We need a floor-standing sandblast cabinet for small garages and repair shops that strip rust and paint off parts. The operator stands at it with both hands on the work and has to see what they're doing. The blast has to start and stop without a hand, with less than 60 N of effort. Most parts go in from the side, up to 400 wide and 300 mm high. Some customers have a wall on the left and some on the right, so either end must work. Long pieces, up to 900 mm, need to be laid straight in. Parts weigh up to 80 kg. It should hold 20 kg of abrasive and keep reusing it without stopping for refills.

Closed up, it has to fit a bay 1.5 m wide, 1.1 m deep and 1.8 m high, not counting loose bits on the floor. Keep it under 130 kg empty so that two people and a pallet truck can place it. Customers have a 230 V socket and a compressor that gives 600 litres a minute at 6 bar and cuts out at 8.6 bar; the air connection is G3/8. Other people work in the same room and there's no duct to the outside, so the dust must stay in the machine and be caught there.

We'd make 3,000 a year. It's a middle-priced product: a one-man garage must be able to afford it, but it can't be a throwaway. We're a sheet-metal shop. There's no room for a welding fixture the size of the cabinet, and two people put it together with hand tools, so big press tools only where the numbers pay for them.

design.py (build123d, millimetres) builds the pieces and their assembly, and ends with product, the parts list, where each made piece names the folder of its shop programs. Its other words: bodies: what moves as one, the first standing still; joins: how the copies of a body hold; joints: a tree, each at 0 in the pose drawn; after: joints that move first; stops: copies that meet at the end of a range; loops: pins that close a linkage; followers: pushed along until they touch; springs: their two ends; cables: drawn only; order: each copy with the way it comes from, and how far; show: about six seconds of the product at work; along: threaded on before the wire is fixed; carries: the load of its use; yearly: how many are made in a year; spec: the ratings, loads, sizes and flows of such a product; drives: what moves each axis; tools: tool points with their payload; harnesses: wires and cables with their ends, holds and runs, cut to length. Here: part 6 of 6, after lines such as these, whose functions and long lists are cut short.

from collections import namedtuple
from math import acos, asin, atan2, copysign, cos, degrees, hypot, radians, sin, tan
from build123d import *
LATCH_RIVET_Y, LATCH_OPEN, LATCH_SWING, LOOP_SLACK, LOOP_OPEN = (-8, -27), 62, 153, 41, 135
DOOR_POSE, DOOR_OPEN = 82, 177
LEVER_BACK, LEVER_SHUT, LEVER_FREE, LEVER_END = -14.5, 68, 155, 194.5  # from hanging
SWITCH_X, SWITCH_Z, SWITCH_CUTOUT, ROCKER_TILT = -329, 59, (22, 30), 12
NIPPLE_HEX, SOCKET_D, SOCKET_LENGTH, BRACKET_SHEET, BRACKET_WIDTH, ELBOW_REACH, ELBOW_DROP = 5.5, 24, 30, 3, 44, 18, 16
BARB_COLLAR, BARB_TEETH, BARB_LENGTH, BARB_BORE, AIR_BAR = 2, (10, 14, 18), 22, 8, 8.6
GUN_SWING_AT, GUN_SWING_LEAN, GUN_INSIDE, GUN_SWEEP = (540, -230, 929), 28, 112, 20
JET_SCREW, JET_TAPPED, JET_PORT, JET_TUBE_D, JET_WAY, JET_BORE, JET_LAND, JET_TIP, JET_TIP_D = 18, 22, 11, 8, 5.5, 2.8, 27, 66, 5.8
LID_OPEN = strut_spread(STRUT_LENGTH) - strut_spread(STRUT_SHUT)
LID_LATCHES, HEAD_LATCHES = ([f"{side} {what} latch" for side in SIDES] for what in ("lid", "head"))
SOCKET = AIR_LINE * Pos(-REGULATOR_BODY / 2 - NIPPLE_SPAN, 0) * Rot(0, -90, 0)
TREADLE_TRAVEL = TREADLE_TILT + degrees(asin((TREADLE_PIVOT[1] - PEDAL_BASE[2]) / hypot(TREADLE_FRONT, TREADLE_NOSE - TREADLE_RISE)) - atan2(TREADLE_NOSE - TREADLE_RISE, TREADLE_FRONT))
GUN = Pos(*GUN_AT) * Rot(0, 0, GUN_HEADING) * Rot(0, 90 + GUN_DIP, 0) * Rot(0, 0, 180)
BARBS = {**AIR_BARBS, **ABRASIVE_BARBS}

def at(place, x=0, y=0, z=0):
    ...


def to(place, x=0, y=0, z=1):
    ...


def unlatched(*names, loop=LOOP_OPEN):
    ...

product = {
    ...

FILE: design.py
    "show": [
        {"move": {"gun": GUN_INSIDE, "right lever": LEVER_FREE}, "seconds": 1},
        {"move": {"right door": -DOOR_POSE}, "seconds": 1},
        {"move": {"right lever": LEVER_SHUT, "switch": 2 * ROCKER_TILT}, "seconds": 0.5},
        {"light": True, "seconds": 0.2},
        {"move": {"treadle": TREADLE_TRAVEL, "fan": 720}, "seconds": 0.4},
        {"move": {"gun": GUN_INSIDE + GUN_SWEEP, "fan": 2880}, "seconds": 1, "steady": True},
        {"move": {"treadle": 0, "fan": 3600, **unlatched(*LID_LATCHES, loop=LOOP_SLACK)}, "seconds": 0.4},
        {"move": unlatched(*LID_LATCHES), "seconds": 0.3},
        {"move": {"lid": LID_OPEN, "left lever": LEVER_FREE - LEVER_SHUT}, "seconds": 1.2},
        {"move": {"left door": DOOR_POSE}, "seconds": 0.8},
    ],
    "spec": {
        "grams": 102000,
        "size": [None, None, 1620], "volts": 230, "watts": 1218,
        "loads": [{"in": "Valve body-1", "bar": AIR_BAR}],
        "work": [{"drive": "treadle", "by": "foot", "out": "poppet", "travel": 8, "newtons": 68}],
        "flows": [{"of": "air", "bar": AIR_BAR, "in": at(BARBS["pedal in"], z=BARB_LENGTH - 2), "out": at(BARBS["pedal out"], z=BARB_LENGTH - 2),
                   "open": {"treadle": TREADLE_TRAVEL}, "shut": {"treadle": 0}, "bore": JET_BORE},
                  {"of": "air", "bar": AIR_BAR, "in": at(BARBS["jet"], z=BARB_LENGTH - 2), "out": at(GUN, z=JET_TIP - 2), "bore": JET_BORE}],
        "mates": [["Inlet socket-1", "G3/8 port", at(SOCKET, z=SOCKET_LENGTH), to(SOCKET)]],
    },
}
